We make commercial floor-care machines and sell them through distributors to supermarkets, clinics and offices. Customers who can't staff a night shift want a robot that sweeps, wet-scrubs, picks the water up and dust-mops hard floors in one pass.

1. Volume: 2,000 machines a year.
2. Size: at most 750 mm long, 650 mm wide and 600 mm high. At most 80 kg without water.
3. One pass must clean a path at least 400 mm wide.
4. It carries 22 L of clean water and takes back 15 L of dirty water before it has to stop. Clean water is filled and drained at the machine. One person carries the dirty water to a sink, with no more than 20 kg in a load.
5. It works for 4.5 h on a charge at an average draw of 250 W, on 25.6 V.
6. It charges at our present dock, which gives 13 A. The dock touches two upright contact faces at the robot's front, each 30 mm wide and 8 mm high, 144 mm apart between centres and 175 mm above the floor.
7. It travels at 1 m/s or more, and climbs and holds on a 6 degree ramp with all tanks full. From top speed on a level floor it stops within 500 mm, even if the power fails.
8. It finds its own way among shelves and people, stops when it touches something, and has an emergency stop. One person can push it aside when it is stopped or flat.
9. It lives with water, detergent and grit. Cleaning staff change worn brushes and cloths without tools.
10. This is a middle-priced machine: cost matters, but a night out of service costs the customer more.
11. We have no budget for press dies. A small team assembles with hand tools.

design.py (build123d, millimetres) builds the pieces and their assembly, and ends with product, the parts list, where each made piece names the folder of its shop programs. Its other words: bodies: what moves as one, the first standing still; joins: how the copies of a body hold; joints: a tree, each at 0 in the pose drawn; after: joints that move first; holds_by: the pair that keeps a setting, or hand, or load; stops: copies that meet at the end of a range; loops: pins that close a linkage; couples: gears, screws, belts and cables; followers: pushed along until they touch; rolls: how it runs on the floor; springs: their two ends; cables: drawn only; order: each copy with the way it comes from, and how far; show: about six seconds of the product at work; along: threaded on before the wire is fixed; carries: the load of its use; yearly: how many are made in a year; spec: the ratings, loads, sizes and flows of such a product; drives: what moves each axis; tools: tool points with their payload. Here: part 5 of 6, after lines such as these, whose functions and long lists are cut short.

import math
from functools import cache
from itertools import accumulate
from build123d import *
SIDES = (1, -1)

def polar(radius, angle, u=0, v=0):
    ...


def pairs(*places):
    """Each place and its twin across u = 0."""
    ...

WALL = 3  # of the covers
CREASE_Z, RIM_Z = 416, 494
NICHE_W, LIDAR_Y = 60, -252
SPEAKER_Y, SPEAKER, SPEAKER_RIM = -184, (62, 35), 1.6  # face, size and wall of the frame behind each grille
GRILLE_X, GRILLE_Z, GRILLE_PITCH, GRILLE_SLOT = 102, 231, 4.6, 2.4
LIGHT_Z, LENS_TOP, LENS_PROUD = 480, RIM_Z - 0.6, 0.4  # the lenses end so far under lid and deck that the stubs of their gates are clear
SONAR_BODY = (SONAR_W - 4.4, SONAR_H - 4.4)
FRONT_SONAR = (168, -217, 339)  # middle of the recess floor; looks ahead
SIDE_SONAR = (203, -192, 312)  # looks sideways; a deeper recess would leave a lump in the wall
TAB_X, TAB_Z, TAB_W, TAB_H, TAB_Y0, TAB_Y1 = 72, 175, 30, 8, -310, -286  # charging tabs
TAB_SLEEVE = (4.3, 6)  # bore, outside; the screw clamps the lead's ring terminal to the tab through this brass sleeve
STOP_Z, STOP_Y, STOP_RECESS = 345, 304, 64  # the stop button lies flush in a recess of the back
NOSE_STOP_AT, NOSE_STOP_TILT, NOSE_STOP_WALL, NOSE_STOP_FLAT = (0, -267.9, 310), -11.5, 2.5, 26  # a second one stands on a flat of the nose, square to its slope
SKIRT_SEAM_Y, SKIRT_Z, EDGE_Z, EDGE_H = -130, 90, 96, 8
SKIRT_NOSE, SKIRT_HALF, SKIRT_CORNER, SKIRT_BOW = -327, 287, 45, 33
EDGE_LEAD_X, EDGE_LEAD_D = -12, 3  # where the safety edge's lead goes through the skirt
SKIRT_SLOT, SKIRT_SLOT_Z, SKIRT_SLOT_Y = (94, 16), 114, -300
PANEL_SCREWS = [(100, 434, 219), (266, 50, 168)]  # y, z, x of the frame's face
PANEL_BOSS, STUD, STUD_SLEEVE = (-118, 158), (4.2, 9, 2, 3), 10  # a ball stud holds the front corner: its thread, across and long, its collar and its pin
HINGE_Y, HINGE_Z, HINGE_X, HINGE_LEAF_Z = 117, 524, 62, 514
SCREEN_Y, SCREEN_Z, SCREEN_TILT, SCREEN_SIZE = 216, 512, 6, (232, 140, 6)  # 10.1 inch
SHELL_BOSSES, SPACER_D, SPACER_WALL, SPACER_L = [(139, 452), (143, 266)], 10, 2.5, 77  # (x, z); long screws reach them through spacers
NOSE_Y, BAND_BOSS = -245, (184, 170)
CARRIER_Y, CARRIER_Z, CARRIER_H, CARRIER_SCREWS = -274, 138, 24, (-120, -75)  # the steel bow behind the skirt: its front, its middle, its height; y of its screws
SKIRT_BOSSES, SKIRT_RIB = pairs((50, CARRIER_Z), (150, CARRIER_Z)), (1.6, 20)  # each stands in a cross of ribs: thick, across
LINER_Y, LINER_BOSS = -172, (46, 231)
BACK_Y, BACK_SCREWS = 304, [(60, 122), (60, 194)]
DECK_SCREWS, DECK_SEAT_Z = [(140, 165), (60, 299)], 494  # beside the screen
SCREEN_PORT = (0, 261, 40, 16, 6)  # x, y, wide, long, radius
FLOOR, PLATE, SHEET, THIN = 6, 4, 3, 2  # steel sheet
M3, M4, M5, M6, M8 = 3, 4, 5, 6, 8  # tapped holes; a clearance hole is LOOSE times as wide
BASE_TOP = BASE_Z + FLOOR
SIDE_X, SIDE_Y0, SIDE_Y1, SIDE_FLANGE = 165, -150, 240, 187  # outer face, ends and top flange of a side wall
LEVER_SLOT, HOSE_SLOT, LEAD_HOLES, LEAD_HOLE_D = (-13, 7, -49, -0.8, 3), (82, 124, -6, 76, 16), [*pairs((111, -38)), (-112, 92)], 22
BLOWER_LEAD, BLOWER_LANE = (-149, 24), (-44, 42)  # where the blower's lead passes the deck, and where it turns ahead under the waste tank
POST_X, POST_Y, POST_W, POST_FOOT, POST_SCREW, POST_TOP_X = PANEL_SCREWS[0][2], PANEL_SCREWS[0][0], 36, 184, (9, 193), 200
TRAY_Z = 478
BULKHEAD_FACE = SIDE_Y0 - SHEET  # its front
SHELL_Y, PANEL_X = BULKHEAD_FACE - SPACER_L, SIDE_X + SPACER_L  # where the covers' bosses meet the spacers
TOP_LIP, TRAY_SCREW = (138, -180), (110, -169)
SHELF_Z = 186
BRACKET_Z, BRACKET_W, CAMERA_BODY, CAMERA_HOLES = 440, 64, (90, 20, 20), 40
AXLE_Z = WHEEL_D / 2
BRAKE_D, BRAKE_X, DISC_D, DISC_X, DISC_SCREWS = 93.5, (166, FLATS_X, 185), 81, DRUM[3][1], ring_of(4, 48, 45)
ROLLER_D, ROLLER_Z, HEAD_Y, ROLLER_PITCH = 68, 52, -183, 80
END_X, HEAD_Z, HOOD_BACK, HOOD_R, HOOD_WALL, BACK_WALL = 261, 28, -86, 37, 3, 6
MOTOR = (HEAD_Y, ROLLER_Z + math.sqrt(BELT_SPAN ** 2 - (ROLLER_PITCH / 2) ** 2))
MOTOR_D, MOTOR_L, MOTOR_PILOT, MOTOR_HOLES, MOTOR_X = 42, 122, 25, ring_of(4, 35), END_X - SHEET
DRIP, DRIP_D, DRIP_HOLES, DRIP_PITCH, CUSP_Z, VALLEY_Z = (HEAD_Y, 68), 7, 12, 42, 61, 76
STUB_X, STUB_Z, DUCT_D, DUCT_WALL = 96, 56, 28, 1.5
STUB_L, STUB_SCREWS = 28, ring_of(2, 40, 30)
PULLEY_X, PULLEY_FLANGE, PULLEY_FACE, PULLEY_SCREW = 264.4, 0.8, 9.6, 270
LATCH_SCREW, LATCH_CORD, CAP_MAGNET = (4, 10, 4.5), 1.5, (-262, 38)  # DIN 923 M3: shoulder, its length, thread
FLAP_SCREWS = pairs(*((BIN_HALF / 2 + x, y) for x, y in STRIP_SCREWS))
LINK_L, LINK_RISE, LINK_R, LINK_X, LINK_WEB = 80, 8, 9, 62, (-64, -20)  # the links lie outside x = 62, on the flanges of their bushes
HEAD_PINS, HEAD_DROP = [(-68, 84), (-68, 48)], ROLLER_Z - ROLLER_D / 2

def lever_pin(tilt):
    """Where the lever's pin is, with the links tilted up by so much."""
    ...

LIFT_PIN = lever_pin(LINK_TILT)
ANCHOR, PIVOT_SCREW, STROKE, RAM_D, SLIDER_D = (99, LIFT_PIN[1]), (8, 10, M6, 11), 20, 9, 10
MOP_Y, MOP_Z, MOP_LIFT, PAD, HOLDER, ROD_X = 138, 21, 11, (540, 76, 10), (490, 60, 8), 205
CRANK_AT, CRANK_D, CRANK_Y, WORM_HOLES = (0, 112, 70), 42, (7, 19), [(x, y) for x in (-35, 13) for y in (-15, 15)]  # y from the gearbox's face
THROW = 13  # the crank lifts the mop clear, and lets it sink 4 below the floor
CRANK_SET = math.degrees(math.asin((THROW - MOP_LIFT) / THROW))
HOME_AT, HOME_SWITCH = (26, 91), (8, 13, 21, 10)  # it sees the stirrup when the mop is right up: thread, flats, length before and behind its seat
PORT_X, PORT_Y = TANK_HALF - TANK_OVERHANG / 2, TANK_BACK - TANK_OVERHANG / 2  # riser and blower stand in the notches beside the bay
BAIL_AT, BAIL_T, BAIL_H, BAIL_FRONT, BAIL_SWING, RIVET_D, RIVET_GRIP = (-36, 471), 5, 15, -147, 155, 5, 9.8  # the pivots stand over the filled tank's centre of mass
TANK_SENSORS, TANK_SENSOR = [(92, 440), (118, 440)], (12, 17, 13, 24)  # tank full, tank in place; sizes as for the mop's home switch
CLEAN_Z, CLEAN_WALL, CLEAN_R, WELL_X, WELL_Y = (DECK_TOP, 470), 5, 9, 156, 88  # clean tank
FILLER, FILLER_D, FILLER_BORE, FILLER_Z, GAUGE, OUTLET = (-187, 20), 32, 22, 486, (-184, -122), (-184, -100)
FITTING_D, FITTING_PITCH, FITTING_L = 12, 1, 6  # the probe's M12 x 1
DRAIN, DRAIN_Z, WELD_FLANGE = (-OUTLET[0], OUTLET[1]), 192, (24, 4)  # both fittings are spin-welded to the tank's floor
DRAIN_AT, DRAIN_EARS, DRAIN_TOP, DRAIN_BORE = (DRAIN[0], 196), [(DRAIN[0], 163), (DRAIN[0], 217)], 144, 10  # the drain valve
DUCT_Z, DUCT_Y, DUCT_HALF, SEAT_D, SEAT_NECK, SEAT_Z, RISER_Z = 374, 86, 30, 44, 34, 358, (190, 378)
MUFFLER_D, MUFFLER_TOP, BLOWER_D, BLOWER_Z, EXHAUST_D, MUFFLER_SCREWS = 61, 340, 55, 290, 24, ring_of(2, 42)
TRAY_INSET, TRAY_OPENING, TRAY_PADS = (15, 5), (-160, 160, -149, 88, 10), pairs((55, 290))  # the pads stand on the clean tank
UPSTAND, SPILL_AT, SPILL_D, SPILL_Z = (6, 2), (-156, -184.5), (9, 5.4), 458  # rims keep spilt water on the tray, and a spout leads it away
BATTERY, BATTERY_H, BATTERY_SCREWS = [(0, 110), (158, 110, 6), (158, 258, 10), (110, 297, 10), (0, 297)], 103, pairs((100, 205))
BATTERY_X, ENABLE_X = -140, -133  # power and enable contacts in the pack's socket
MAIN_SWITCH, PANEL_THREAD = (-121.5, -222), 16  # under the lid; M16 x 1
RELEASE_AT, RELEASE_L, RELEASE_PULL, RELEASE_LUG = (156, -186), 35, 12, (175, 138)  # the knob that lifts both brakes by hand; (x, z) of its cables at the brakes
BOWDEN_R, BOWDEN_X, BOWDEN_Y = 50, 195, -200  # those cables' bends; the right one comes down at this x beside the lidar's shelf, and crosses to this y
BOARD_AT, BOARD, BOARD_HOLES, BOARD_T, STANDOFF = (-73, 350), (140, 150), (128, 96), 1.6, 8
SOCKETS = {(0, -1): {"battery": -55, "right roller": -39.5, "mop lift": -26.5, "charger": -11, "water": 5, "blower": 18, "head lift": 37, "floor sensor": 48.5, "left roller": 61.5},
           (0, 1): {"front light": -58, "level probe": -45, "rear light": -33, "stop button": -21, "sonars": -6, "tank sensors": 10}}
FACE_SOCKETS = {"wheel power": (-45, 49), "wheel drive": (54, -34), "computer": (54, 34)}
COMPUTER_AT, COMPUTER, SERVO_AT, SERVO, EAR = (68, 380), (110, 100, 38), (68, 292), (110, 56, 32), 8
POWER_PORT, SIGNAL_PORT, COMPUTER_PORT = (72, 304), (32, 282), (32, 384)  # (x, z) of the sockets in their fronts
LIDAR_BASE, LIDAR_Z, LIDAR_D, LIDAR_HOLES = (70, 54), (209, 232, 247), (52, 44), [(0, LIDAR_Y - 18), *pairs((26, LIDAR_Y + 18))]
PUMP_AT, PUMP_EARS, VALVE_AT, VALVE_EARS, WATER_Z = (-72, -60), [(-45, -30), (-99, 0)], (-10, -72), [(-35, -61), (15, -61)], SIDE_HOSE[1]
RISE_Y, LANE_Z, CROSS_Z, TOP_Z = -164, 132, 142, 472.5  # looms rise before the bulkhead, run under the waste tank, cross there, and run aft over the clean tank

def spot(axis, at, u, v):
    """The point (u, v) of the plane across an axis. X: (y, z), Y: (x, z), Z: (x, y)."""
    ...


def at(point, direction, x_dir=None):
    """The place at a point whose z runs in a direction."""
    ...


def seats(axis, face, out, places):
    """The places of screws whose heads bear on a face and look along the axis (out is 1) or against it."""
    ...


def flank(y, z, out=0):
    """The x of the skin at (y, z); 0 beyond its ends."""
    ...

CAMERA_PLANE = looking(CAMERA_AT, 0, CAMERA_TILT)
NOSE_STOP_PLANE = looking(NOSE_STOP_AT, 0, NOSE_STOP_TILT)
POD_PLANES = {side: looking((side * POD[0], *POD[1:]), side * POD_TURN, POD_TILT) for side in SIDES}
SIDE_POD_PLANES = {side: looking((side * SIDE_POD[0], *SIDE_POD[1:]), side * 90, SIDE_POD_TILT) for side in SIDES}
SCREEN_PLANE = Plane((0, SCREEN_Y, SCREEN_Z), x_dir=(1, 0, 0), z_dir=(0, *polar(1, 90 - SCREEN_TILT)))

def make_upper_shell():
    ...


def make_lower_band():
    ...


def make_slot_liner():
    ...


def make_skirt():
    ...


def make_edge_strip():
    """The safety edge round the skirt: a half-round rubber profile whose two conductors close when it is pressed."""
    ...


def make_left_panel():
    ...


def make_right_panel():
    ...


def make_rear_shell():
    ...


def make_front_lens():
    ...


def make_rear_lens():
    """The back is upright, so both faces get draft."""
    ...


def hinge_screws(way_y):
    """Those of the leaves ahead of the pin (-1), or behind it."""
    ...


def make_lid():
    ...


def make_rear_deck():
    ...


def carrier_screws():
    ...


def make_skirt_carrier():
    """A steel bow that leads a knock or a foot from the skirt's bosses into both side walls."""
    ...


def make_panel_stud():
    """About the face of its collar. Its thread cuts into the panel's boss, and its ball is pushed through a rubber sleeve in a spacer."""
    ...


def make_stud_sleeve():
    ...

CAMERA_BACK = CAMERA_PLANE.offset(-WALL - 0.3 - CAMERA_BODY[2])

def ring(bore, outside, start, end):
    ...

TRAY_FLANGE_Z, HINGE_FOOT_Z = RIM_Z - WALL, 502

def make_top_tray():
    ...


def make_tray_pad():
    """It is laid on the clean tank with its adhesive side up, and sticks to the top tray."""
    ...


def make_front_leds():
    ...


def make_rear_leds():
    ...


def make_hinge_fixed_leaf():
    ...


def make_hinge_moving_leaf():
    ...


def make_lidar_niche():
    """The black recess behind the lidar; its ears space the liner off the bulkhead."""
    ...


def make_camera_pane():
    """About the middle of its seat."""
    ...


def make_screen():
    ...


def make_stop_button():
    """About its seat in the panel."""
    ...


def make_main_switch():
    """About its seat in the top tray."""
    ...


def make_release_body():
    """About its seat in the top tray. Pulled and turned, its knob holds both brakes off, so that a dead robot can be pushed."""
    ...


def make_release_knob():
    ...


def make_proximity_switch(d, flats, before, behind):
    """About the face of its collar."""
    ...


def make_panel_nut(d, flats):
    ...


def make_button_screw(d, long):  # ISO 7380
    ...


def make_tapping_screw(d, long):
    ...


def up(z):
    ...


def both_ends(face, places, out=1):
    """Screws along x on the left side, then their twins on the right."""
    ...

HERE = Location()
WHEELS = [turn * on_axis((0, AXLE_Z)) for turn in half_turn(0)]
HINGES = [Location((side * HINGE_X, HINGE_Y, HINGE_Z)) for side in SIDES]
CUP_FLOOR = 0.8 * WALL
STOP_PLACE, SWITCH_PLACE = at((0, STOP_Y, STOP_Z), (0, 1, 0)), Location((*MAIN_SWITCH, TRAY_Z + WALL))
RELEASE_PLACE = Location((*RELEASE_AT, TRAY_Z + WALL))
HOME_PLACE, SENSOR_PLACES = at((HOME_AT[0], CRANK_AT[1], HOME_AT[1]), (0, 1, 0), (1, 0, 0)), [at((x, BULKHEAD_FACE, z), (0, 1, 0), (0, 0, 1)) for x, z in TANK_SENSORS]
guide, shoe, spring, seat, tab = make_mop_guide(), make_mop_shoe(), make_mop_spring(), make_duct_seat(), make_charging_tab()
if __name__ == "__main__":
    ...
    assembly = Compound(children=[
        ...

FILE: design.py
        *[Location((side * TAB_X, 0, TAB_Z)) * tab for side in SIDES],  # Charging tab
        *[place * ring(*TAB_SLEEVE, 0, CUP_FLOOR) for place in seats("Y", TAB_Y1, 1, pairs((TAB_X, TAB_Z)))],  # Tab sleeve
        *[place * make_button_screw(4, 10) for place in seats("Y", TAB_Y1 + CUP_FLOOR, 1, pairs((TAB_X, TAB_Z)))],  # Tab screw
        SCREEN_PLANE.location * make_screen(),  # Screen-1
        *[place * make_stop_button() for place in (STOP_PLACE, NOSE_STOP_PLANE.location)],  # Stop button
        SWITCH_PLACE * make_main_switch(),  # Main switch-1
        RELEASE_PLACE * make_release_body(),  # Brake release-1
        RELEASE_PLACE * make_release_knob(),  # Release knob-1
        *[place * up(-WALL) * make_panel_nut(PANEL_THREAD, 20) for place in (STOP_PLACE, SWITCH_PLACE, RELEASE_PLACE, NOSE_STOP_PLANE.location * up(WALL - NOSE_STOP_WALL))],  # Panel nut
        SENSOR_PLACES[0] * make_proximity_switch(*TANK_SENSOR),  # Tank sensor-1
        SENSOR_PLACES[1] * make_proximity_switch(*TANK_SENSOR),  # Presence sensor-1
        *[place * up(SHEET + 4) * Location((0, 0, 0), (0, 0, 30)) * make_panel_nut(*TANK_SENSOR[:2]) for place in SENSOR_PLACES],  # Tank sensor nut

        HERE * make_lidar_niche(),  # Lidar niche-1
        HERE * make_slot_liner(),  # Slot liner-1
        *[place * make_tapping_screw(4.2, 32) for place in seats("Y", SIDE_Y0, 1, pairs(LINER_BOSS))],  # Liner screw
        HERE * make_lower_band(),  # Lower band-1
        *[place * make_tapping_screw(4.2, 13) for place in seats("Y", NOSE_Y + SHEET, 1, pairs(BAND_BOSS))],  # Band screw
        HERE * make_upper_shell(),  # Upper shell-1
        CAMERA_PLANE.location * make_camera_pane(),  # Camera pane-1
        *[place * make_tapping_screw(4.2, 90) for place in seats("Y", SIDE_Y0, 1, pairs(*SHELL_BOSSES))],  # Shell screw
        HERE * make_skirt(),  # Skirt-1
        HERE * make_edge_strip(),  # Edge strip-1
        HERE * make_skirt_carrier(),  # Skirt carrier-1
        *[place * make_tapping_screw(4.2, 16) for place in seats("Y", CARRIER_Y + PLATE, 1, SKIRT_BOSSES)],  # Skirt screw
        *[place * make_button_screw(6, 8) for place in both_ends(SIDE_X + PLATE, carrier_screws())],  # Carrier screw
        HERE * make_rear_shell(),  # Rear shell-1
        *[place * make_button_screw(4, 8) for place in seats("Y", BACK_Y + CUP_FLOOR, 1, pairs(*BACK_SCREWS))],  # Rear shell screw
        HERE * make_left_panel(),  # Left panel-1
        HERE * make_right_panel(),  # Right panel-1
        *[at((side * (x + CUP_FLOOR), y, z), (side, 0, 0)) * make_button_screw(4, 8) for side in SIDES for y, z, x in PANEL_SCREWS],  # Panel screw
        *[place * make_panel_stud() for place in both_ends(PANEL_X + STUD[2], [PANEL_BOSS], -1)],  # Panel stud
        *[place * make_stud_sleeve() for place in both_ends(PANEL_X, [PANEL_BOSS], -1)],  # Stud sleeve
        HERE * make_front_lens(),  # Front lens-1
        HERE * make_rear_lens(),  # Rear lens-1
        HERE * make_top_tray(),  # Top tray-1
        HERE * make_front_leds(),  # Front light strip-1
        HERE * make_rear_leds(),  # Rear light strip-1
        *[Location((x, y, 0)) * make_tray_pad() for x, y in TRAY_PADS],  # Tray pad
        *[place * make_button_screw(3, 6) for place in seats("Z", TRAY_Z + WALL, 1, pairs(TRAY_SCREW))],  # Tray front screw
        *[place * make_button_screw(4, 8) for place in seats("Z", TRAY_Z + WALL, 1, pairs((POST_TOP_X, POST_Y)))],  # Tray side screw
        HERE * make_lid(),  # Lid-1
        *[place * make_hinge_fixed_leaf() for place in HINGES],  # Hinge fixed leaf
        *[place * make_hinge_moving_leaf() for place in HINGES],  # Hinge moving leaf
        *[place * make_tapping_screw(4.2, 16) for place in seats("Z", HINGE_LEAF_Z - SHEET, -1, hinge_screws(-1))],  # Lid screw
        *[place * make_tapping_screw(4.2, 16) for place in seats("Z", HINGE_FOOT_Z + SHEET, 1, hinge_screws(1))],  # Hinge screw
        HERE * make_rear_deck(),  # Rear deck-1
        *[place * make_tapping_screw(4.2, 13) for place in seats("Z", DECK_SEAT_Z + CUP_FLOOR, 1, pairs(*DECK_SCREWS))],  # Rear deck screw
    ])


# ---------------------------------------------------------------- cables and hoses
def cable(d, *legs, finish="black rubber", bend=None):
    """Each leg is a body and the corners that the cable is clipped round on it; from one leg to the next it hangs free."""
    through = []
    for body, *corners in legs:
        points = [Vector(corner) for corner in corners]
        ways = [(b - a).normalized() for a, b in zip(points, points[1:])]
        marks = [(points[0], ways[0])]
        for point, before, after in zip(points[1:], ways, ways[1:]):
            half, r = math.radians(before.get_angle(after)) / 2, bend or BEND_RATIO * d
            marks += [(point - before * r * math.tan(half), before), (point + (after - before).normalized() * r * (1 / math.cos(half) - 1), (before + after).normalized()),
                      (point + after * r * math.tan(half), after)]
        marks.append((points[-1], ways[-1]))
        through += [[body, [round(c, 2) for c in point], [round(c, 3) for c in heading]] for k, (point, heading) in enumerate(marks) if not k or (point - marks[k - 1][0]).length > 0.5]
    return {"d": d, "finish": finish, "through": through}


def lead(d, *corners, finish="black rubber"):
    return cable(d, ("frame", *corners), finish=finish)


def socket(name, by=0):
    """Where a plug sits on the control board."""
    (u, v), along = next((edge, places[name] + by) for edge, places in SOCKETS.items() if name in places)
    return BOARD_AT[0] + (u * (BOARD[0] / 2 - 2) or along), RISE_Y, BOARD_AT[1] + (v * (BOARD[1] / 2 - 2) or along)


def front_lead(d, name, port, unit_size, y):
    """From a socket on the board's face it loops round at that y into the front of a unit, with room for both plugs and a finger."""
    start = [middle + by for middle, by in zip(BOARD_AT, FACE_SOCKETS[name])]
    return lead(d, (start[0], RISE_Y, start[1]), (start[0], y, start[1]), (port[0], y, port[1]), (port[0], BULKHEAD_FACE - unit_size[2], port[1]))


def rising(name, z=None, by=0):
    """From a height under the bulkhead straight up into a socket of the lower row."""
    x, y, top = socket(name, by)
    return (x, y, z or LANE_Z), (x, y, top)


def outward(name, y):
    """From a socket of the upper row up under the top tray, to its own lane."""
    x, rise, foot = socket(name)
    return (x, rise, foot), (x, rise, foot + 12), (x, y, TOP_Z)


def lane(name):
    return socket(name)[0]


def wheel_leads(side):
    """Motor and brake reach the wheel drive; inside the hub the motor's cable fans out to the stator and the encoder."""
    (x, y), wheel, z = LEAD_HOLES[side < 0], WHEELS[side < 0], LANE_Z if side > 0 else CROSS_Z
    motor, brake = x - side * 3, x + side * 4.5

    def onward(start, turn_y, plug):
        """The right wheel's leads cross under the waste tank."""
        crossing, plug = ([(start, turn_y, z), (plug, turn_y, z)], plug) if side < 0 else ([], start)
        return [*crossing, (plug, RISE_Y, z), (plug, RISE_Y, SERVO_AT[1] - SERVO[1] / 2)]

    def inside(*corners):
        return [(wheel * Location(corner)).position for corner in corners]

    return [lead(6, (side * FAN_X, 0, AXLE_Z), (motor, 0, AXLE_Z), (motor, y - 1, AXLE_Z), (motor, y - 1, z), *onward(motor, -112, 86)),
            lead(3, (side * BRAKE_X[0], -28, AXLE_Z), (side * 140, -28, AXLE_Z), (brake, y + 2, AXLE_Z), (brake, y + 2, z), *onward(brake, -122, 76)),
            lead(1.6, *inside((-1.2, 0, FAN_X), (-1.2, 0, 204), (-1.2, 17, 204), (-1.2, 26, 213))),
            lead(1.6, *inside((1.2, 0, FAN_X), (1.2, 0, 204), (1.2, 19, 204.8), (12.5, 19, 206)))]


def roller_lead(side, name):
    """It hangs in a loop between the head and the frame."""
    x, (y, z), top = -side * lane("right roller"), MOTOR, 160
    crossing = [(x, y, top), (lane(name) + 28, y, top)] * (side > 0)
    return cable(5, ("head", (side * (MOTOR_X - MOTOR_L), y, z), (x, y, z), (x, y - 20, z)), ("frame", (x, y - 20, top), *crossing, *rising(name, top)))


def laser_tail(plane, beyond=0):
    return plane.origin - plane.z_dir * (18 + beyond)


def nose_leads(side):
    """The floor sensor bar is the hub of the line lasers; each charging tab has one core."""
    front, flank_pod, back = POD_PLANES[side], SIDE_POD_PLANES[side], SKIRT_SLOT_Y + 16
    return [lead(2.5, (side * 38, back, SKIRT_SLOT_Z), (side * 38, -260, SKIRT_SLOT_Z), (side * 100, -252, 140), laser_tail(front, 12), laser_tail(front)),
            lead(2.5, (side * 30, back, SKIRT_SLOT_Z), (side * 30, -248, SKIRT_SLOT_Z), (side * 185, -248, SKIRT_SLOT_Z), (side * 215, -160, 160), laser_tail(flank_pod, 10), laser_tail(flank_pod)),
            lead(3.5, (side * TAB_X, TAB_Y1 + CUP_FLOOR + 2.2, TAB_Z), (side * TAB_X, -232, TAB_Z), (lane("charger") + side * 2, -200, TAB_Z), *rising("charger", TAB_Z, side * 2),
                 finish="red rubber" if side > 0 else "black rubber"),
            lead(3, (side * (SIDE_SONAR[0] - 14), -205, SIDE_SONAR[2]), (side * FRONT_SONAR[0], -205, SIDE_SONAR[2]), (side * FRONT_SONAR[0], -205, FRONT_SONAR[2] - SONAR_BODY[1] / 2))]


def release_cable(side, y):
    """A Bowden cable from the knob to a brake; the right one crosses under the lidar's shelf."""
    (x, z), top, high = RELEASE_LUG, TRAY_Z + WALL - RELEASE_L, PANEL_BOSS[1] + 9.5
    start = (RELEASE_AT[0] + side * -2.5, RELEASE_AT[1])
    down = [(x, y, high)] if side > 0 else [(BOWDEN_X, y, high), (-x, BOWDEN_Y, high)]
    return cable(4, ("frame", (*start, top), (*start, top - 20), (down[0][0], y, top - 80), *down, (side * x, -60, high), (side * x, -25, z), (side * x, -6, z)), bend=BOWDEN_R)


def sensor_lead(k, y):
    (x, z), back = TANK_SENSORS[k], BULKHEAD_FACE - TANK_SENSOR[3]
    socket_x, *_ = end = socket("tank sensors", 1.5 - 3 * k)
    return lead(2.5, (x, back, z), (x, y, z), (x - 30, y, z + 5), (socket_x, y, z + 5), (socket_x, RISE_Y, z + 5), end)


def nose_stop_lead(y):
    """It shares the plug of the back button's lead, and comes down before the board at that y."""
    x, *_ = end = socket("stop button", 4.5)
    _, front, z = NOSE_STOP_PLUG
    return lead(4, end, (x, RISE_Y, 440), (x, y, 440), (x, y, z), (x, front, z), NOSE_STOP_PLUG)


def strip_leads(y, *corners):
    """Two cores side by side, which rise outside the tray's wall to the right end of a light strip at that y."""
    x, apart = -flank(y, RIM_Z, 2 - TRAY_INSET[0]), Vector(1, math.copysign(1, y), 1) * 0.55
    return [lead(1.4, *(Vector(corner) + apart * side for corner in (*corners, (x, y, TOP_Z), (x, y, LIGHT_Z + 1 - apart.Z * side))), finish=f"{colour} rubber")
            for side, colour in zip(SIDES, ("red", "black"))]


BEND_RATIO = 3.1
FAN_X = 198
PIPE_PASS, MOP_PASS = (25, -15), (-96, 62)  # the battery's two leads pass outside the exhaust pipe and swing in between these y; the mop's pass inside it
COMPUTER_X, COMPUTER_TOP = [COMPUTER_AT[0] + side * COMPUTER[0] / 2 for side in (-1, 1)], COMPUTER_AT[1] + COMPUTER[1] / 2
SPEAKER_BACK, CLEAR_HOSE = SPEAKER_Y + 7.5, "clear"
BLOWER_PLUG = polar(BLOWER_D / 2, math.degrees(math.atan2(BLOWER_LEAD[1] - PORT_Y, BLOWER_LEAD[0] + PORT_X)), -PORT_X, PORT_Y)
CAMERA_PLUG = CAMERA_BACK.from_local_coords((CAMERA_BODY[0] / 2, 0, CAMERA_BODY[2] / 2))
NOSE_STOP_PLUG = NOSE_STOP_PLANE.from_local_coords((-7.5, 0, -28))

# Rails. Battery 25.6 V, 60 A, which the main switch turns on and off at the pack's enable input -> XT60 -> two branches on the control board.
#   Wheels: fuse 30 A -> wheel relay -> XT60 and 4 mm2 -> wheel drive (12 A, 30 A peak; it drives both hub motors, reads their Hall sensors and encoders and lifts
#   their brakes, which fall in without power; the knob under the lid lifts them by hand).
#   Tools: fuse 30 A -> tool relay (16 A, 24 A peak) -> roller motors (4 A, 8 A peak, fuse 10 A each) and blower (6 A, fuse 10 A) with speed inputs; pump, valve and
#   drain valve (low-side switches, fuse 2 A); head and mop lifts (H-bridges that limit at 2 A). Their drivers limit the current: a jam blows no fuse.
#   24 V standing, fuse 3 A: computer (which feeds lidar, camera, screen and speakers at 5 V), light strips (low-side switch), stop circuit, regulators.
#   The charging tabs feed the pack with 13 A through an XT30, a 20 A fuse and an ideal diode (0.4 W), so they are dead off the dock.
#   Stop. The two buttons are in series, with a splice behind their plug. One contact of each breaks both relays' coils and the precharge, the other the wheel drive's safe-torque-off input. The controller switches the coils'
#   low side: it closes them only after the precharge and a reset on the screen, and opens them when the safety edge is pressed or cut, or a rail stays live.
#   5 V, 1 A, and 3.3 V from the board's regulators: controller, level probe, the mop's encoder and home switch, the two tank sensors (a full or missing waste tank
#   stops pump and blower), and the CAN bus of sonars, floor sensor and line lasers.
CABLES = [
    lead(9, (BATTERY_X, BATTERY[0][1], LANE_Z), (BATTERY_X, PIPE_PASS[0], LANE_Z), (lane("battery"), PIPE_PASS[1], LANE_Z), *rising("battery"), finish="red rubber"),
    lead(3, (*MAIN_SWITCH, TRAY_Z + WALL - 26), (*MAIN_SWITCH, 266), (MAIN_SWITCH[0], -171, 266), (MAIN_SWITCH[0], -171, LANE_Z), (MAIN_SWITCH[0], PIPE_PASS[1], LANE_Z),
         (ENABLE_X, PIPE_PASS[0], LANE_Z), (ENABLE_X, BATTERY[0][1], LANE_Z)),
    front_lead(9, "wheel power", POWER_PORT, SERVO, -226), front_lead(4, "wheel drive", SIGNAL_PORT, SERVO, -206), front_lead(5, "computer", COMPUTER_PORT, COMPUTER, -214),
    release_cable(1, -170), release_cable(-1, -162), sensor_lead(0, -190), sensor_lead(1, -196),
    *wheel_leads(1), *wheel_leads(-1), roller_lead(1, "left roller"), roller_lead(-1, "right roller"), *nose_leads(1), *nose_leads(-1),
    lead(5, (*BLOWER_PLUG, MUFFLER_TOP + 5), (*BLOWER_LEAD, MUFFLER_TOP + 5), (*BLOWER_LEAD, CROSS_Z), (*BLOWER_LANE, CROSS_Z), (BLOWER_LANE[0], -80, LANE_Z),
         (lane("blower"), -105, LANE_Z), *rising("blower")),
    lead(3, (lane("water") - 3.5, PUMP_AT[1], LANE_Z), *rising("water", by=-3.5)),
    lead(3, (VALVE_AT[0], VALVE_AT[1], 138), (VALVE_AT[0], -92, 138), (lane("water"), -92, 138), (lane("water"), -110, LANE_Z), *rising("water")),
    lead(3, (DRAIN_AT[0] - 8, DRAIN_AT[1] - 24, 124), (DRAIN_AT[0] - 8, 150, 124), (SIDE_X + 3, 100, 177), (SIDE_X + 3, -130, 177), (SIDE_X + 18, -148, 177), (SIDE_X + 18, -171, 177),
         (lane("water") + 3.5, -171, 177), *rising("water", 230, 3.5)),
    cable(4, ("actuator", (26, ANCHOR[0] - 80, ANCHOR[1]), (26, ANCHOR[0] - 90, ANCHOR[1])), ("frame", (34, -70, LANE_Z), (34, -132, LANE_Z), (lane("head lift"), -132, LANE_Z), *rising("head lift"))),
    lead(4, (-92, CRANK_AT[1] - 16.5, CRANK_AT[2]), (LEAD_HOLES[2][0], CRANK_AT[1] - 16.5, CRANK_AT[2]), (LEAD_HOLES[2][0], CRANK_AT[1] - 16.5, LANE_Z), (*MOP_PASS, LANE_Z), (lane("mop lift"), 0, LANE_Z), *rising("mop lift")),
    lead(2.5, (HOME_AT[0], CRANK_AT[1] - HOME_SWITCH[3], HOME_AT[1]), (HOME_AT[0], 72, HOME_AT[1]), (-110, 72, HOME_AT[1]), (-110, 89, HOME_AT[1]), (-110, 89, LANE_Z - 5), (*MOP_PASS, LANE_Z - 5),
         (lane("mop lift") + 4, 10, LANE_Z - 5), (lane("mop lift") + 4, -20, LANE_Z), *rising("mop lift", by=4)),
    lead(4, (lane("floor sensor") + 5, SKIRT_SLOT_Y + 16, SKIRT_SLOT_Z), (lane("floor sensor") + 5, -240, SKIRT_SLOT_Z), *rising("floor sensor", 145)),
    lead(2.5, (EDGE_LEAD_X, SKIRT_NOSE, EDGE_Z), (EDGE_LEAD_X, -275, EDGE_Z), (EDGE_LEAD_X, -235, SKIRT_SLOT_Z), (lane("floor sensor") + 4, -200, 140), *rising("floor sensor", 140, 4)),
    lead(3, socket("sonars"), (lane("sonars"), RISE_Y, 436), (lane("sonars"), -208, 436), (-FRONT_SONAR[0], -208, 436), (-FRONT_SONAR[0], -208, FRONT_SONAR[2] + SONAR_BODY[1] / 2)),
    lead(3, *[(side * (FRONT_SONAR[0] - SONAR_BODY[0] / 2), -208, FRONT_SONAR[2]) for side in SIDES]),
    *strip_leads(-192, *outward("front light", -192)),
    lead(3, *outward("level probe", -177), (GAUGE[0], -177, TOP_Z), (GAUGE[0], GAUGE[1] - 11, TOP_Z)),
    *strip_leads(246, *outward("rear light", -171), (-164.8, -171, TOP_Z), (-164.8, 200, TOP_Z)),
    lead(4, socket("stop button"), (lane("stop button"), RISE_Y, TOP_Z), (-161, RISE_Y, TOP_Z), (-161, 150, TOP_Z), (0, STOP_Y - 28, TOP_Z), (0, STOP_Y - 28, STOP_Z + 7.5)),
    nose_stop_lead(-195),

    lead(4, (60, RISE_Y, COMPUTER_TOP), (60, RISE_Y, TOP_Z), (163, RISE_Y, TOP_Z), (163, 200, TOP_Z), (100, SCREEN_PORT[1], TOP_Z), (0, SCREEN_PORT[1], TOP_Z),
         (0, SCREEN_PORT[1], SCREEN_PLANE.from_local_coords((0, SCREEN_PORT[1] - SCREEN_Y, -SCREEN_SIZE[2])).Z - 0.3)),
    lead(3.5, CAMERA_PLUG, (75, CAMERA_PLUG.Y, CAMERA_PLUG.Z), (75, -175, CAMERA_PLUG.Z), (75, -175, COMPUTER_TOP)),
    lead(4, (20, LIDAR_Y + LIDAR_BASE[1] / 2, 197), (20, -185, 197), (152, RISE_Y, 197), (152, RISE_Y, 345), (COMPUTER_X[1], RISE_Y, 345)),
    lead(2.5, (GRILLE_X + 13, SPEAKER_BACK, GRILLE_Z), (156, SPEAKER_BACK, GRILLE_Z), (156, SPEAKER_BACK, 365), (COMPUTER_X[1], SPEAKER_BACK, 365)),
    lead(2.5, (-GRILLE_X, SPEAKER_BACK, GRILLE_Z + 13), (-GRILLE_X, SPEAKER_BACK, 256), (152, SPEAKER_BACK, 256), (152, SPEAKER_BACK, 355), (COMPUTER_X[1], SPEAKER_BACK, 355)),

    # clean water: tank, pump, valve, drip channel; the tank's drain; the top tray's spill hose; then the suction hose from the head to the riser. Each has a clip on its tails
    lead(6, (*OUTLET, CLEAN_Z[0] - 18), (*OUTLET, WATER_Z), (PUMP_AT[0] - 10, OUTLET[1], WATER_Z), (PUMP_AT[0] - 10, PUMP_AT[1] - 10, WATER_Z), finish=CLEAR_HOSE),
    lead(6, (PUMP_AT[0] + 10, PUMP_AT[1] - 10, WATER_Z), (PUMP_AT[0] + 10, -102, WATER_Z), (VALVE_AT[0] - 10, -102, WATER_Z), (VALVE_AT[0] - 10, VALVE_AT[1] - 10, WATER_Z), finish=CLEAR_HOSE),
    cable(6, ("frame", (0, VALVE_AT[1] - 10, WATER_Z), (0, -102, WATER_Z), (14, -116, WATER_Z + 6)), ("head", (0, HEAD_Y, VALLEY_Z + 18), (0, HEAD_Y, VALLEY_Z + 13)), finish=CLEAR_HOSE),
    lead(DRAIN_BORE + 4, (DRAIN[0], DRAIN[1] + 22, DRAIN_Z), (*DRAIN_AT, DRAIN_Z), (*DRAIN_AT, DRAIN_TOP), finish=CLEAR_HOSE),
    lead(11, (*SPILL_AT, SPILL_Z), (*SPILL_AT, 425), (-196, -158, 360), (-196, -158, 150), (-196, -100, 120), (-178, -68, 100), (-178, -68, 60), finish=CLEAR_HOSE),
    cable(DUCT_D + 4, ("head", (STUB_X, HOOD_BACK + STUB_L, STUB_Z), (STUB_X, HOOD_BACK + STUB_L + 2, STUB_Z)),
          ("frame", (PORT_X - 4, PORT_Y, RISER_Z[0] - 32), (PORT_X, PORT_Y, RISER_Z[0] - 14), (PORT_X, PORT_Y, RISER_Z[0]))),
]


# ---------------------------------------------------------------- the product
def copies(name, *numbers):
    """The copies of a piece: so many from the first, or those from one number to another."""
    first, last = numbers if len(numbers) == 2 else (1, *numbers)
    return [f"{name}-{k}" for k in range(first, last + 1)]


def nth(k, *names):
    return [f"{name}-{k}" for name in names]


def made(material, finish, *names, **more):
    return {name: {"folder": name.lower().replace(" ", "_"), "material": material, "finish": finish, **more} for name in names}


def standard(size, *names, **more):
    return {name: {"bought": size, **more} for name in names}


def unit(title, material, finish, grams, **more):
    """The parts of one bought unit, each with its weight."""
    return {name: {"bought": title, "material": material, "finish": finish, "grams": weight, **more} for name, weight in grams.items()}


def thread(d, start, end, male=False, pitch=None):
    return {"male": male, "d": d, "pitch": pitch or {3: 0.5, 4: 0.7, 5: 0.8, 6: 1, 8: 1.25}[d], "from": list(start), "to": list(end)}


def tapped(d, axis, start, end, places):
    return [thread(d, spot(axis, start, *place), spot(axis, end, *place)) for place in places]


def joined(kind, count, *couples):
    """Copy k of the one piece is joined to copy k of the other."""
    return [[f"{a}-{k}", f"{b}-{k}", kind] for a, b in couples for k in range(1, count + 1)]


def onto(kind, holder, *parts):
    return [[part, holder, kind] for part in parts]


def put(parts, direction=None, travel=40):
    step = {"put": [parts] if isinstance(parts, str) else parts}
    return {**step, "from": [round(c, 4) for c in direction], "travel": travel} if direction else step


def moved(parts, *path):
    return {**put(parts), "path": [list(move) for move in path]}


def group(name, *steps):
    return {"group": name, "steps": list(steps)}


def hinge(name, on, place, axis=(1, 0, 0), **more):
    return {"name": name, "type": "hinge", "on": on, "moves": name, "at": [0, *place] if len(place) == 2 else list(place), "axis": list(axis), **more}


UP, DOWN, FORE, AFT = (0, 0, 1), (0, 0, -1), (0, -1, 0), (0, 1, 0)
OUT = {1: (1, 0, 0), 2: (-1, 0, 0)}  # toward the left and the right side, by the number of a copy
IN = {1: OUT[2], 2: OUT[1]}
HAND, TOOL = {1: "left", 2: "right"}, {1: "scrub", 2: "sweep"}
STEEL, BLACK, SILVER = "mild steel S235", "black paint", "#c4c6c9 paint"
# the lifts' settings at which brushes and pad meet the floor; beyond them the head floats and the springs press the mop
HEAD_DOWN = math.floor(10 * (math.dist(ANCHOR, lever_pin(math.degrees(math.asin((LINK_RISE - HEAD_DROP) / LINK_L)))) - math.dist(ANCHOR, LIFT_PIN))) / 10
MOP_DOWN = math.floor(CRANK_SET + math.degrees(math.asin((MOP_Z - PAD[2] + MOP_LIFT - THROW) / THROW)))
MOP_SWING = [round(CRANK_SET) + side * 90 for side in (-1, 1)]


def wheel_steps(k):
    return [group(f"{HAND[k]} stator", put(f"Axle-{k}"), put(f"Stator key-{k}", DOWN, 10), put(f"Stator-{k}", OUT[k]), put(f"Encoder reader-{k}", IN[k], 80)),
            group(f"{HAND[k]} cover", put(f"Hub cover-{k}"), put(nth(k, "Cover bearing inner ring", "Cover bearing outer ring"), IN[k], 20)),
            group(f"{HAND[k]} wheel", put(f"Drum-{k}"),
                  put(nth(k, "Drum bearing inner ring", "Drum bearing outer ring"), OUT[k], 60), put(f"Encoder ring-{k}", OUT[k], 60), put(f"Magnet ring-{k}", OUT[k], 60),
                  put(f"@{HAND[k]} stator", OUT[k], 120), put(f"@{HAND[k]} cover", OUT[k]), put(copies("Hub screw", 6 * k - 5, 6 * k), OUT[k], 20),
                  put(f"Hub seal-{k}", IN[k], 70), put(f"Tyre-{k}", OUT[k], 60),
                  put(nth(k, "Brake body", "Brake disc"), IN[k], 70), put(copies("Brake screw", 4 * k - 3, 4 * k), IN[k], 30), put(f"Axle seal-{k}", IN[k], 15)),
            put(f"Axle clamp-{k}", DOWN, 100), put(f"@{HAND[k]} wheel", DOWN, 180), put(f"Axle clamp-{k + 2}", DOWN, 80)]


def roller_groups(k):
    first, second = (nth(n, "Shaft bearing inner ring", "Shaft bearing outer ring") for n in (2 * k - 1, 2 * k))
    return [group(f"{TOOL[k]} spindle", put(f"Bearing boss-{k}"), put(second, IN[k], 35), put(f"Bearing spacer-{k}", IN[k], 30), put(first, IN[k], 20),
                  put(f"Shaft seal-{k}", IN[k], 20), put(f"Drive shaft-{k}", IN[k], 50)),
            group(f"{TOOL[k]} roller", put(f"Roller tube-{k}"), put(f"Drive plug-{k}", OUT[k]), put(f"Idle plug-{k}", IN[k]), put(f"{TOOL[k].title()} sleeve-1", OUT[k], 540),
                  put(nth(k, "Cap bearing inner ring", "Cap bearing outer ring"), IN[k], 20)),
            group(f"{TOOL[k]} cap", put(f"Roller cap-{k}"), put(f"Cap magnet-{k}", OUT[k], 10)),
            group(f"{TOOL[k]} motor", put(nth(k, "Roller motor", "Motor shaft")), put(f"Motor plate-{k}", OUT[k], 25), put(copies("Motor screw", 4 * k - 3, 4 * k), OUT[k], 20))]


def roller_steps(k):
    back = IN[k][0]
    return [moved(f"@{TOOL[k]} motor", (20 * back, 0, 0), (0, 0, 60)), put(copies("Tension screw", 2 * k - 1, 2 * k), OUT[k], 20), moved(f"@{TOOL[k]} spindle", (25 * back, 0, 0), (0, 0, -70)),
            put(copies("Drive screw", 3 * k - 2, 3 * k), OUT[k], 20), put(nth(k, "Motor pulley", "Roller pulley"), OUT[k], 20), moved([f"Pulley set screw-{n}" for n in (k, k + 2)], (0, 14 * back, 0), (-20 * back, 0, 0)),
            {**put(f"Belt-{k}"), "in_place": "wound"},  # the belt is hooked round the roller's pulley and slid onto the motor's, which has no flanges; then the motor is set up and clamped
            put(f"Belt cover-{k}", OUT[k], 30), put([f"Belt cover screw-{k}", *copies("Belt cover ear screw", 2 * k - 1, 2 * k)], OUT[k], 25),
            put(f"@{TOOL[k]} roller", IN[k], 560), put(f"@{TOOL[k]} cap", IN[k], 30), *(put(f"{name}-{k}", IN[k], 20) for name in ("Latch", "Latch ring", "Latch screw"))]


def pivot_steps(name):
    return [step for k in (1, 2) for step in (put(copies(name, 2 * k - 1, 2 * k), OUT[k], 30), put(copies(f"{name} nut", 2 * k - 1, 2 * k), IN[k], 15))]


def sided(name, count, travel=20):
    """The first half of the copies comes from the left, the rest from the right."""
    return [put(copies(name, 1, count // 2), OUT[1], travel), put(copies(name, count // 2 + 1, count), OUT[2], travel)]


product = {
    "name": "Floor cleaning robot",
    "yearly": 2000,
    "pieces": {
        **made(STEEL, BLACK, "Base plate", "Side wall", "Bulkhead", "Lidar shelf", "Camera bracket", "Link lug", "Anchor lug", "Motor lug", "Deck", "Duct bracket", "Post",
               "Spacer", "Tank stop", "Back bracket", "Skirt carrier", "Lift rocker", "Lift lever", "Stirrup"),
        **made("stainless steel 430", BLACK, "Left end plate", "Right end plate", "Sill"),  # wetted; the magnets of tray and caps hold on this grade
        **made("stainless steel 430", "stainless steel", "Yoke", "Lift link", "Motor plate", "Flap strip"),
        **made("PC-ABS", "#161617 plastic", "Upper shell", "Lower band", "Rear shell", "Lidar niche"),
        **made("PC-ABS", SILVER, "Lid", "Rear deck", "Skirt"),
        **made("PC-ABS", "#8b8c8e paint", "Left panel", "Right panel"),
        **made("ABS", "#f08a24 plastic", "Slot liner"),
        **made("ABS", "#4a4b4f plastic", "Top tray"),
        **made("ABS", "black plastic", "Debris tray", "Belt cover", "Muffler"),
        **made("acrylic", "#202124 plastic", "Tray lid"),
        **made("acrylic", "clear", "Camera pane"),
        **made("PC", "#19f0f0 plastic", "Front lens", "Rear lens"),
        **made("PA6-GF30", "black plastic", "Roller cap", "Cover handle"),
        **made("aluminium 5052-H32", BLACK, "Bail"),
        **made("PA6-GF30", "#b4b6b9 plastic", "Latch"),
        **made("PP-GF30", "#8d868c plastic", "Waste tank", "Tank cover", "Air duct"),
        **made("PP-GF30", "black plastic", "Float cage"),
        **made("PP", "#8d868c plastic", "Tank grip", "Basket"),
        **made("PP", "black plastic", "Suction stub"),
        **made("PVC", "grey plastic", "Exhaust pipe"),
        **made("HDPE", "#dcdcd6 plastic", "Clean tank"),
        **made("acetal (POM)", "black plastic", "Mop guide", "Bumper"),
        **made("rubber NR", "black rubber", "Tyre"),
        **made("rubber EPDM", "black rubber", "Blade", "Front blade", "End seal", "Flap", "Filler cap", "Duct seat"),
        **made("foam", "dark grey", "Foam liner"),
        **made("foam", "black rubber", "Tank gasket", "Grip gasket", "Duct seal", "Filler collar"),  # soft closed-cell EPDM
        **made("aluminium A356", BLACK, "Drum"),
        **made("aluminium 6061-T6", BLACK, "Hub cover"),
        **made("aluminium 6061-T6", "aluminium", "Crank", "Axle clamp"),
        **made("aluminium 6061-T6", "anodised aluminium", "Bearing boss", "Drive plug", "Idle plug"),
        **made("aluminium 6061-T6", "black anodised aluminium", "Mop shoe"),
        **made("aluminium 6063-T6", "aluminium", "Roller tube"),
        **made("aluminium 6063-T6", "black anodised aluminium", "Hood", "Mop holder"),
        **made("steel C45", "blackened steel", "Axle"),
        **made("stainless steel 303", "stainless steel", "Drive shaft"),
        **made("stainless steel 304", "stainless steel", "Riser", "Mop spring"),
        **made("brass C360", "nickel", "Charging tab"),
        **made("FR4", "green", "Control board"),

        # every screw and nut on a metal thread has threadlocker; those of the tank grip have sealant
        **standard("ISO7380 M3x5", "Belt cover ear screw", finish="stainless steel"),
        **standard("ISO7380 M3x6", "Board screw", "Lidar screw", "Camera screw", "Unit screw", "Tray front screw"),
        **standard("ISO7380 M3x10", "Hub screw", finish="stainless steel"),
        **standard("ISO7380 M3x12", "Grip screw", finish="stainless steel"),
        **standard("ISO7380 M4x8", "Pump screw", "Rear shell screw", "Panel screw", "Tray side screw", "Post screw"),
        **standard("ISO7380 M4x8", "Yoke screw", "Stub screw", "Tension screw", finish="stainless steel"),
        **standard("ISO7380 M4x10", "Stirrup screw", "Tab screw", "Mop motor screw", finish="stainless steel"),
        **standard("ISO7380 M4x12", "Hood screw", finish="stainless steel"),
        **standard("ISO7380 M6x8", "Carrier screw"),
        **standard("ISO7380 M6x10", "Back bracket screw", "Tip screw"),
        **standard("ISO7380 M6x16", "Battery screw"),
        **standard("ISO4762 M3x12", "Belt cover screw", finish="stainless steel"),
        **standard("ISO4762 M6x45", "Clamp screw"),
        **standard("ISO10642 M3x6", "Flap screw", finish="stainless steel"),
        **standard("ISO10642 M3x8", "Drive screw", "Motor screw", "Brake screw", finish="stainless steel"),
        **standard("ISO10642 M4x10", "Deck screw"),
        **standard("ISO10642 M3x20", "Bumper screw", finish="stainless steel"),
        **standard("ISO4026 M3x6", "Pulley set screw"),
        **standard("ISO4026 M4x12", "Crank set screw"),
        **standard("ISO4017 M6x10", "Castor bolt"),
        **standard("ISO7089 M6", "Castor washer", "Clamp washer"),
        **standard("ISO4032 M3", "Grip nut", finish="stainless steel"),
        **standard("ISO4032 M6", "Frame pivot nut", "Head pivot nut", "Actuator pin nut", finish="stainless steel"),
        **standard("TAPPING 4.2x13", "Handle screw", "Band screw", "Rear deck screw"),
        **standard("TAPPING 4.2x16", "Muffler screw", "Lid screw", "Hinge screw", "Skirt screw"),
        **standard("TAPPING 4.2x32", "Liner screw"),
        **standard("TAPPING 4.2x90", "Shell screw"),
        **standard(f"RIVET {RIVET_D}x{RIVET_GRIP}", "Bail rivet", finish="stainless steel"),
        **standard(f"ORING {LATCH_SCREW[0]}x{LATCH_CORD}", "Latch ring"),
        **standard("STANDOFF M3x8", "Standoff"),
        **standard("MAGNET 10x3", "Tray magnet", "Cap magnet"),
        **standard("BEARING 6003", "Drum bearing inner ring", "Drum bearing outer ring"),
        **standard("BEARING 6001", "Cover bearing inner ring", "Cover bearing outer ring"),
        **standard("BEARING 688", "Shaft bearing inner ring", "Shaft bearing outer ring"),
        **standard("BEARING 608", "Cap bearing inner ring", "Cap bearing outer ring", material="stainless steel", finish="stainless steel"),  # 2RS: a contact seal on each side

        **unit("shoulder screw 8 x 10, M6, ISO 7379, stainless", "stainless steel", "stainless steel", {"Frame pivot": 11, "Head pivot": 11, "Actuator pin": 11, "Crank pin": 11},
               threads=[thread(M6, (0, 0, 0), (0, 0, -PIVOT_SCREW[3]), True)]),
        **unit("slotted shoulder screw M3, shoulder 4 x 10, DIN 923, stainless", "stainless steel", "stainless steel", {"Latch screw": 1.7}, threads=[thread(M3, (0, 0, 0), (0, 0, -LATCH_SCREW[2]), True)]),
        **unit("sintered bronze bush 8/10 x 10", "sintered bronze", "bronze", {"Slider bush": 2}),
        **unit("brass spacer sleeve 4.3/6 x 2.4, tinned", "brass", "tin", {"Tab sleeve": 0.3}),
        **unit("bearing spacer 8.1/10.5 x 10", "steel", "steel", {"Bearing spacer": 2.8}),
        **unit("parallel key DIN 6885 A 6 x 6 x 12", "steel C45", "steel", {"Stator key": 3}),
        **unit("push-on retaining ring for a 20 mm shaft, stainless", "stainless spring steel", "stainless steel", {"Guide ring": 2.3}, flexible=True),
        **unit("taper plug for a 7 hole", "rubber EPDM", "black rubber", {"Channel plug": 0.4}),
        **unit("sealing sleeve for a 6 mm cable in a 9 hole", "rubber EPDM", "black rubber", {"Axle seal": 0.6}),
        **unit("self-adhesive foam pad 24 x 11", "foam", "black rubber", {"Tray pad": 1}),
        **unit("stainless ball stud 3 x 14 with a 4.2 thread-forming shank", "stainless steel 304", "stainless steel", {"Panel stud": 2}, threads=[thread(STUD[0], (0, 0, 0), (0, 0, -STUD[1]), True, -1.4)]),
        **unit("retaining sleeve for a 3 mm ball stud in a 5 bore", "rubber EPDM", "black rubber", {"Stud sleeve": 0.2}),
        **unit("air filter sock 62 x 62 x 74, open-cell foam 30 ppi", "foam", "dark grey", {"Air filter": 3}),
        **unit("push-in vacuum relief valve 6 kPa for a 16 hole", "silicone rubber", "black rubber", {"Relief valve": 2}),
        **unit("shoulder screw 10 x 90, M8, ISO 7379, stainless", "stainless steel", "stainless steel", {"Mop rod": 70}, threads=[thread(M8, (0, 0, 0), (0, 0, -13), True)]),
        **unit("dry-running flange bush 8/10 x 7.5", "filled pa6 with solid lubricant", "dark grey plastic", {"Link bush": 0.5}),
        **unit("lip seal DIN 3760, 17/30 x 7, NBR", "rubber NBR", "black rubber", {"Hub seal": 6}),
        **unit("lip seal DIN 3760, 10/16 x 4, NBR", "rubber NBR", "black rubber", {"Shaft seal": 1}),
        **unit("cable grommet for a 22 hole in 6 mm plate", "rubber EPDM", "black rubber", {"Grommet": 2}),
        **unit("cable grommet for a 14 hole in 5 mm plate", "rubber EPDM", "black rubber", {"Deck grommet": 1}),
        **unit("cable grommet for a 14 hole in 4 mm plate", "rubber EPDM", "black rubber", {"Wall grommet": 1}),
        **unit("frameless outer-rotor hub motor 118 x 22, 24 V 150 W, 7 N m, 15 peak, Hall sensors", "steel", "steel", {"Stator": 1250, "Magnet ring": 265}),
        **unit("magnetic encoder ring and reader 44, bore 37, 20480 steps", "steel", "dark grey", {"Encoder ring": 10, "Encoder reader": 6}),
        **unit("spring-applied brake 8 N m, 24 V, flat, 93.5 x 19, with cable release", "steel", "blackened steel", {"Brake body": 690, "Brake disc": 85}),
        **unit("pull knob, twist to lock, M16 x 1, 12 travel, with two Bowden cables", "pa6", "yellow plastic", {"Brake release": 14}, threads=[thread(PANEL_THREAD, (0, 0, 0), (0, 0, -10), True, 1)]),
        **unit("pull knob, twist to lock, M16 x 1, 12 travel, with two Bowden cables", "pa6", "yellow plastic", {"Release knob": 8}),
        **unit("sprung anti-tip roller 40 x 16, 10 travel, preload 130 N, 5 N/mm", "zinc steel", "black", {"Tip housing": 125, "Tip fork": 85}),
        **unit("sprung anti-tip roller 40 x 16, 10 travel, preload 130 N, 5 N/mm", "pa6", "black plastic", {"Tip wheel": 21}),
        **unit("swivel castor 100 high, 75 x 25 polyurethane wheel, plate 60 x 60, holes 48 x 48, 75 kg", "zinc steel", "zinc steel", {"Castor plate": 120, "Castor fork": 194}),
        **unit("swivel castor 100 high, 75 x 25 polyurethane wheel, plate 60 x 60, holes 48 x 48, 75 kg", "rubber", "black rubber", {"Castor wheel": 87}),
        **unit("brushless planetary gear motor 42 mm, 24 V 100 W, 750 rpm, 1 N m, Hall sensors, built-in driver", "steel", "black", {"Roller motor": 780}, threads=tapped(M3, "Z", MOTOR_X, MOTOR_X - 8, MOTOR_HOLES)),
        **unit("brushless planetary gear motor 42 mm, 24 V 100 W, 750 rpm, 1 N m, Hall sensors, built-in driver", "steel", "steel", {"Motor shaft": 12}),
        **unit("timing pulley 3MGT, 24 teeth, 9 mm belt, no flanges, D-bore 8", "aluminium 6061", "aluminium", {"Motor pulley": 10}, threads=tapped(M3, "X", -9.5, -3, [(0, PULLEY_SCREW)])),
        **unit("timing pulley 3MGT, 28 teeth, 9 mm belt, D-bore 8", "aluminium 6061", "aluminium", {"Roller pulley": 15}, threads=tapped(M3, "X", -11.5, -3, [(0, PULLEY_SCREW)])),
        **unit("high-torque timing belt 3MGT, 3 mm pitch, 9 wide, endless, 201 long, 67 teeth", "rubber", "black rubber", {"Belt": 4}),
        **unit("microfibre roller sleeve 68 x 520, bore 40", "microfibre cloth", "#c9cacc", {"Scrub sleeve": 260}),
        **unit("spiral nylon brush sleeve 68 x 486, bore 40", "nylon", "black plastic", {"Sweep sleeve": 250}),
        **unit("chenille mop pad 540 x 76 with self-adhesive hook-and-loop backing", "microfibre cloth", "#8e9096", {"Mop pad": 90}),
        **unit("hose nipple M5 for 4 mm bore", "brass", "nickel", {"Water nipple": 3}, threads=[thread(M5, (0, 0, 0), (0, 0, -4), True)]),
        **unit("electric linear actuator 24 V, 400 N, 6 mm/s, stroke 20, self-locking, end switches, slotted eye", "aluminium", "aluminium", {"Actuator case": 240, "Actuator rod": 40}),
        **unit("worm gear motor 24 V 10 rpm, 3.5 N m, 58 x 40, shaft 8 mm, with encoder", "zinc alloy", "zinc alloy", {"Mop motor": 390}, threads=tapped(M4, "Z", 0, -8, WORM_HOLES)),
        **unit("worm gear motor 24 V 10 rpm, 3.5 N m, 58 x 40, shaft 8 mm, with encoder", "steel", "steel", {"Mop motor shaft": 19}),
        **unit("cranked torque hinge 40 wide, 2.5 N m, stop at 90 degrees", "zinc die-cast", "nickel", {"Hinge fixed leaf": 52, "Hinge moving leaf": 41}),
        **unit("hollow float ball 30", "PP", "white plastic", {"Float ball": 4}, rattles=True),  # it lies loose in its cage, and rises with the water until it shuts the duct
        **unit("capacitive level probe 5 V, 240 long, M12 x 1", "PP", "black plastic", {"Level probe": 25}, threads=[thread(FITTING_D, (0, 0, 0), (0, 0, -FITTING_L), True, FITTING_PITCH)]),
        **unit("spin-weld tank outlet with strainer, tail for 4 mm bore", "HDPE", "white plastic", {"Tank outlet": 5}),
        **unit("spin-weld tank elbow, tail for 10 mm bore", "HDPE", "white plastic", {"Drain elbow": 5}),
        **unit("brushless suction blower 24 V 150 W, 15 kPa, built-in driver", "aluminium", "dark grey", {"Blower": 320}),
        **unit("diaphragm pump 24 V 8 W, 0.6 l/min", "PP", "black plastic", {"Pump": 260}),
        **unit("solenoid valve 24 V 4 W, normally shut", "PP", "white plastic", {"Valve": 90}),
        **unit("solenoid drain valve 24 V 7 W, 8 mm seat, no pressure needed, normally shut", "PP", "white plastic", {"Drain valve": 130}),
        **unit("LiFePO4 battery pack 25.6 V 45 Ah with protection board, thermistor and enable input", "steel", "dark blue paint", {"Battery": 12000}, threads=tapped(M6, "Z", BASE_TOP, BASE_TOP + 12, BATTERY_SCREWS)),
        **unit("navigation computer 24 V 25 W with inertial unit and radio", "aluminium", "black", {"Computer": 620}),
        **unit("dual servo drive 24 V, 2 x 15 A peak, CANopen, safe torque off", "aluminium", "aluminium", {"Wheel drive": 330}),
        **unit("2D lidar 5 V 2 W, 30 m", "PC", "black plastic", {"Lidar": 190}, threads=tapped(M3, "Z", SHELF_Z, SHELF_Z + 6, LIDAR_HOLES)),
        **unit("stereo depth camera, USB 5 V 2 W", "aluminium", "black", {"Camera": 60}, threads=tapped(M3, "Z", 0, 5, pairs((CAMERA_HOLES / 2, 0)))),
        **unit("twin ultrasonic sensor 5 V", "ABS", "#242426 plastic", {"Sonar": 14}),
        **unit("line laser distance sensor 5 V", "ABS", "black plastic", {"Line laser": 6}),
        **unit("infrared floor and docking sensor bar 5 V", "ABS", "black plastic", {"Floor sensor": 22}),
        **unit("miniature safety edge 8 x 4, self-adhesive, with 8.2 kohm end resistor", "rubber EPDM", "black rubber", {"Edge strip": 26}),
        **unit("diffuse photoelectric switch M12 x 1, range 0 to 30 mm, 5 V, IP67", "pa6", "black plastic", {"Presence sensor": 12}, threads=[thread(TANK_SENSOR[0], (0, 0, 0), (0, 0, TANK_SENSOR[2]), True, 1)]),
        **unit("capacitive proximity switch M12 x 1, non-flush, range 8 mm, 5 V, IP67", "pa6", "black plastic", {"Tank sensor": 12}, threads=[thread(TANK_SENSOR[0], (0, 0, 0), (0, 0, TANK_SENSOR[2]), True, 1)]),
        **unit("inductive proximity switch M8 x 1, flush, range 2 mm, 5 V, IP67", "brass", "nickel", {"Home switch": 10}, threads=[thread(HOME_SWITCH[0], (0, 0, 0), (0, 0, HOME_SWITCH[2]), True, 1)]),
        **unit("oval loudspeaker 62 x 35, 8 ohm, 3 W", "steel", "black", {"Speaker": 35}),
        **unit("touch screen 10.1 inch, USB-C 5 V 4 W", "glass", "black", {"Screen": 380}),
        **unit("LED strip 24 V 4 W, cyan, self-adhesive", "silicone", "#19f0f0 plastic", {"Front light strip": 12, "Rear light strip": 10}),
        **unit("emergency stop button 16 mm, 30 mm head, twist release, 2 NC", "pa6", "red plastic", {"Stop button": 16}, threads=[thread(PANEL_THREAD, (0, 0, 0), (0, 0, -10), True, 1)]),
        **unit("latching push switch 16 mm, 30 V 2 A, IP65", "pa6", "black plastic", {"Main switch": 8}, threads=[thread(PANEL_THREAD, (0, 0, 0), (0, 0, -10), True, 1)]),
        **unit("panel nut M16 x 1", "pa6", "grey plastic", {"Panel nut": 1.5}, threads=[thread(PANEL_THREAD, (0, 0, 0), (0, 0, -4), False, 1)]),
        **unit("panel nut M12 x 1", "pa6", "grey plastic", {"Tank sensor nut": 0.8}, threads=[thread(TANK_SENSOR[0], (0, 0, 0), (0, 0, -4), False, 1)]),
        **unit("panel nut M8 x 1", "brass", "nickel", {"Home switch nut": 3}, threads=[thread(HOME_SWITCH[0], (0, 0, 0), (0, 0, -4), False, 1)]),
    },
    "bodies": {
        "frame": ["Base plate-1"],
        **{f"{HAND[k]} wheel": nth(k, "Tyre", "Drum", "Hub cover", "Magnet ring", "Encoder ring", "Drum bearing outer ring", "Cover bearing outer ring", "Hub seal", "Brake disc")
           + copies("Hub screw", 6 * k - 5, 6 * k) + copies("Brake screw", 4 * k - 3, 4 * k) for k in (1, 2)},
        "castor swivel": ["Castor fork-1"],
        "castor wheel": ["Castor wheel-1"],
        **{f"{HAND[k]} tip {part}": [f"Tip {part}-{k}"] for k in (1, 2) for part in ("fork", "wheel")},
        "rocker": ["Lift rocker-1", "Lift lever-1", "Actuator pin-2", "Actuator pin nut-2", *(f"Link bush-{k}" for k in (1, 2, 5, 6))],
        "link": ["Lift link-1", *(f"Link bush-{k}" for k in (3, 4, 7, 8))],
        "head": [*nth(1, "Hood", "Suction stub", "Water nipple", "Left end plate", "Right end plate", "Sill", "Debris tray", "Tray lid", "Bumper", "Bumper screw", "Yoke",
                      "Front blade", "Blade", "Flap"),
                 *(copy for k in (1, 2) for copy in nth(k, "Flap strip", "End seal", "Stub screw", "Roller motor", "Motor plate", "Belt", "Bearing boss", "Shaft seal", "Belt cover", "Belt cover screw",
                                                        "Cap bearing outer ring", "Roller cap", "Cap magnet", "Latch ring", "Latch screw", "Tray magnet", "Channel plug")),
                 *copies("Flap screw", len(FLAP_SCREWS)), *copies("Motor screw", 8), *copies("Tension screw", 4), *copies("Belt cover ear screw", 4),
                 *copies("Hood screw", 6), *copies("Drive screw", 6), *copies("Shaft bearing outer ring", 4), *copies("Yoke screw", 4), *copies("Head pivot", 4), *copies("Head pivot nut", 4)],
        **{f"{TOOL[k]} roller": [*nth(k, "Roller pulley", "Drive shaft", "Bearing spacer", "Roller tube", "Drive plug", "Idle plug", "Cap bearing inner ring"), f"{TOOL[k].title()} sleeve-1", f"Pulley set screw-{k + 2}",
                                 *copies("Shaft bearing inner ring", 2 * k - 1, 2 * k)] for k in (1, 2)},
        **{f"{TOOL[k]} motor": nth(k, "Motor shaft", "Motor pulley", "Pulley set screw") for k in (1, 2)},
        **{f"{TOOL[k]} latch": [f"Latch-{k}"] for k in (1, 2)},
        "actuator": ["Actuator case-1"],
        "head lift": ["Actuator rod-1"],
        "head float": ["Slider bush-1"],
        "mop lift": nth(1, "Mop motor shaft", "Crank", "Crank set screw", "Crank pin"),
        "mop": [*nth(1, "Mop pad", "Mop holder", "Stirrup"), *(copy for k in (1, 2) for copy in nth(k, "Stirrup screw", "Mop shoe", "Mop rod"))],
        "lid": ["Lid-1", *copies("Hinge moving leaf", 2), *copies("Lid screw", 8)],
        "bail": ["Bail-1"],
        "brake release": ["Release knob-1"],
    },
    "joins": [
        # MIG welds
        *onto("weld", "Base plate-1", *copies("Side wall", 2), *copies("Link lug", 2), "Anchor lug-1", "Motor lug-1"),
        *onto("weld", "Bulkhead-1", *copies("Side wall", 2), "Lidar shelf-1", "Camera bracket-1", *copies("Spacer", 4)),
        ["Spacer-5", "Side wall-1", "weld"], ["Spacer-6", "Side wall-2", "weld"],
        *onto("weld", "Sill-1", "Left end plate-1", "Right end plate-1"),
        *onto("weld", "Deck-1", *copies("Duct bracket", 2)),
        *joined("weld", 1, ("Tank stop", "Deck"), ("Lift lever", "Lift rocker")),
        # hot-plate welds
        *joined("weld", 1, ("Air duct", "Tank cover"), ("Float cage", "Tank cover")),
        # spin welds
        *onto("weld", "Clean tank-1", "Tank outlet-1", "Drain elbow-1"),
        *joined("press", 2, ("Axle seal", "Axle"), ("Hub seal", "Drum"), ("Drum bearing outer ring", "Drum"), ("Drum bearing inner ring", "Axle"),
                ("Cover bearing outer ring", "Hub cover"), ("Cover bearing inner ring", "Axle"),
                ("Shaft seal", "Bearing boss"), ("Cap bearing inner ring", "Idle plug"), ("Guide ring", "Mop guide")),
        *(join for k in (1, 2) for ring_of_bearing, seat_of_ring in (("outer", "Bearing boss"), ("inner", "Drive shaft"))
          for join in onto("press", f"{seat_of_ring}-{k}", *copies(f"Shaft bearing {ring_of_bearing} ring", 2 * k - 1, 2 * k))),
        *onto("press", "Lift rocker-1", *(f"Link bush-{k}" for k in (1, 2, 5, 6))),
        *onto("press", "Lift link-1", *(f"Link bush-{k}" for k in (3, 4, 7, 8))),
        *onto("press", "Base plate-1", *copies("Mop guide", 2)),
        *onto("snap", "Base plate-1", *copies("Grommet", 3)),
        ["Deck grommet-1", "Deck-1", "snap"], ["Wall grommet-1", "Side wall-2", "snap"],
        ["Relief valve-1", "Air duct-1", "snap"],
        *onto("press", "Hood-1", *copies("Channel plug", 2), *copies("End seal", 2)),
        ["Stud sleeve-1", "Spacer-5", "press"], ["Stud sleeve-2", "Spacer-6", "press"], *joined("press", 2, ("Panel stud", "Stud sleeve")),
        *onto("press", "Bulkhead-1", *copies("Standoff", 4)),  # they clinch themselves into the sheet
        *joined("press", 2, ("Duct seat", "Duct bracket")),
        *joined("press", 1, ("Filler cap", "Clean tank"), ("Filler collar", "Clean tank"), ("Riser", "Duct seat"), ("Air filter", "Float cage")),
        ["Blower-1", "Duct seat-2", "press"], ["Duct seal-3", "Tank cover-1", "press"],
        ["Tank gasket-1", "Tank cover-1", "press"],  # it is stretched over the spigot, and backed with a tape that is made for PP
        *joined("glue", 2, ("Tyre", "Drum"), ("Magnet ring", "Drum"), ("Encoder ring", "Drum"), ("Encoder reader", "Stator"), ("Brake body", "Axle"), ("Drive plug", "Roller tube"), ("Idle plug", "Roller tube"),
                ("Stator", "Axle"), ("Cap magnet", "Roller cap"), ("Duct seal", "Duct seat")),
        *joined("glue", 1, ("Scrub sleeve", "Roller tube"), ("Exhaust pipe", "Muffler"), ("Tray lid", "Debris tray"), ("Screen", "Rear deck"), ("Rear lens", "Rear shell")),
        ["Sweep sleeve-1", "Roller tube-2", "glue"],
        ["Mop pad-1", "Mop holder-1", "glue"],  # the hook tape is stuck to the holder, and the pad peels off it
        *onto("glue", "Debris tray-1", *copies("Tray magnet", 2)),
        *onto("glue", "Upper shell-1", "Front lens-1", "Camera pane-1", *copies("Sonar", 4)),
        *onto("glue", "Skirt-1", "Edge strip-1", "Floor sensor-1", *copies("Line laser", 2)),
        *onto("glue", "Slot liner-1", *copies("Speaker", 2)),
        *onto("glue", "Top tray-1", "Front light strip-1", "Rear light strip-1", *copies("Tray pad", 2)),
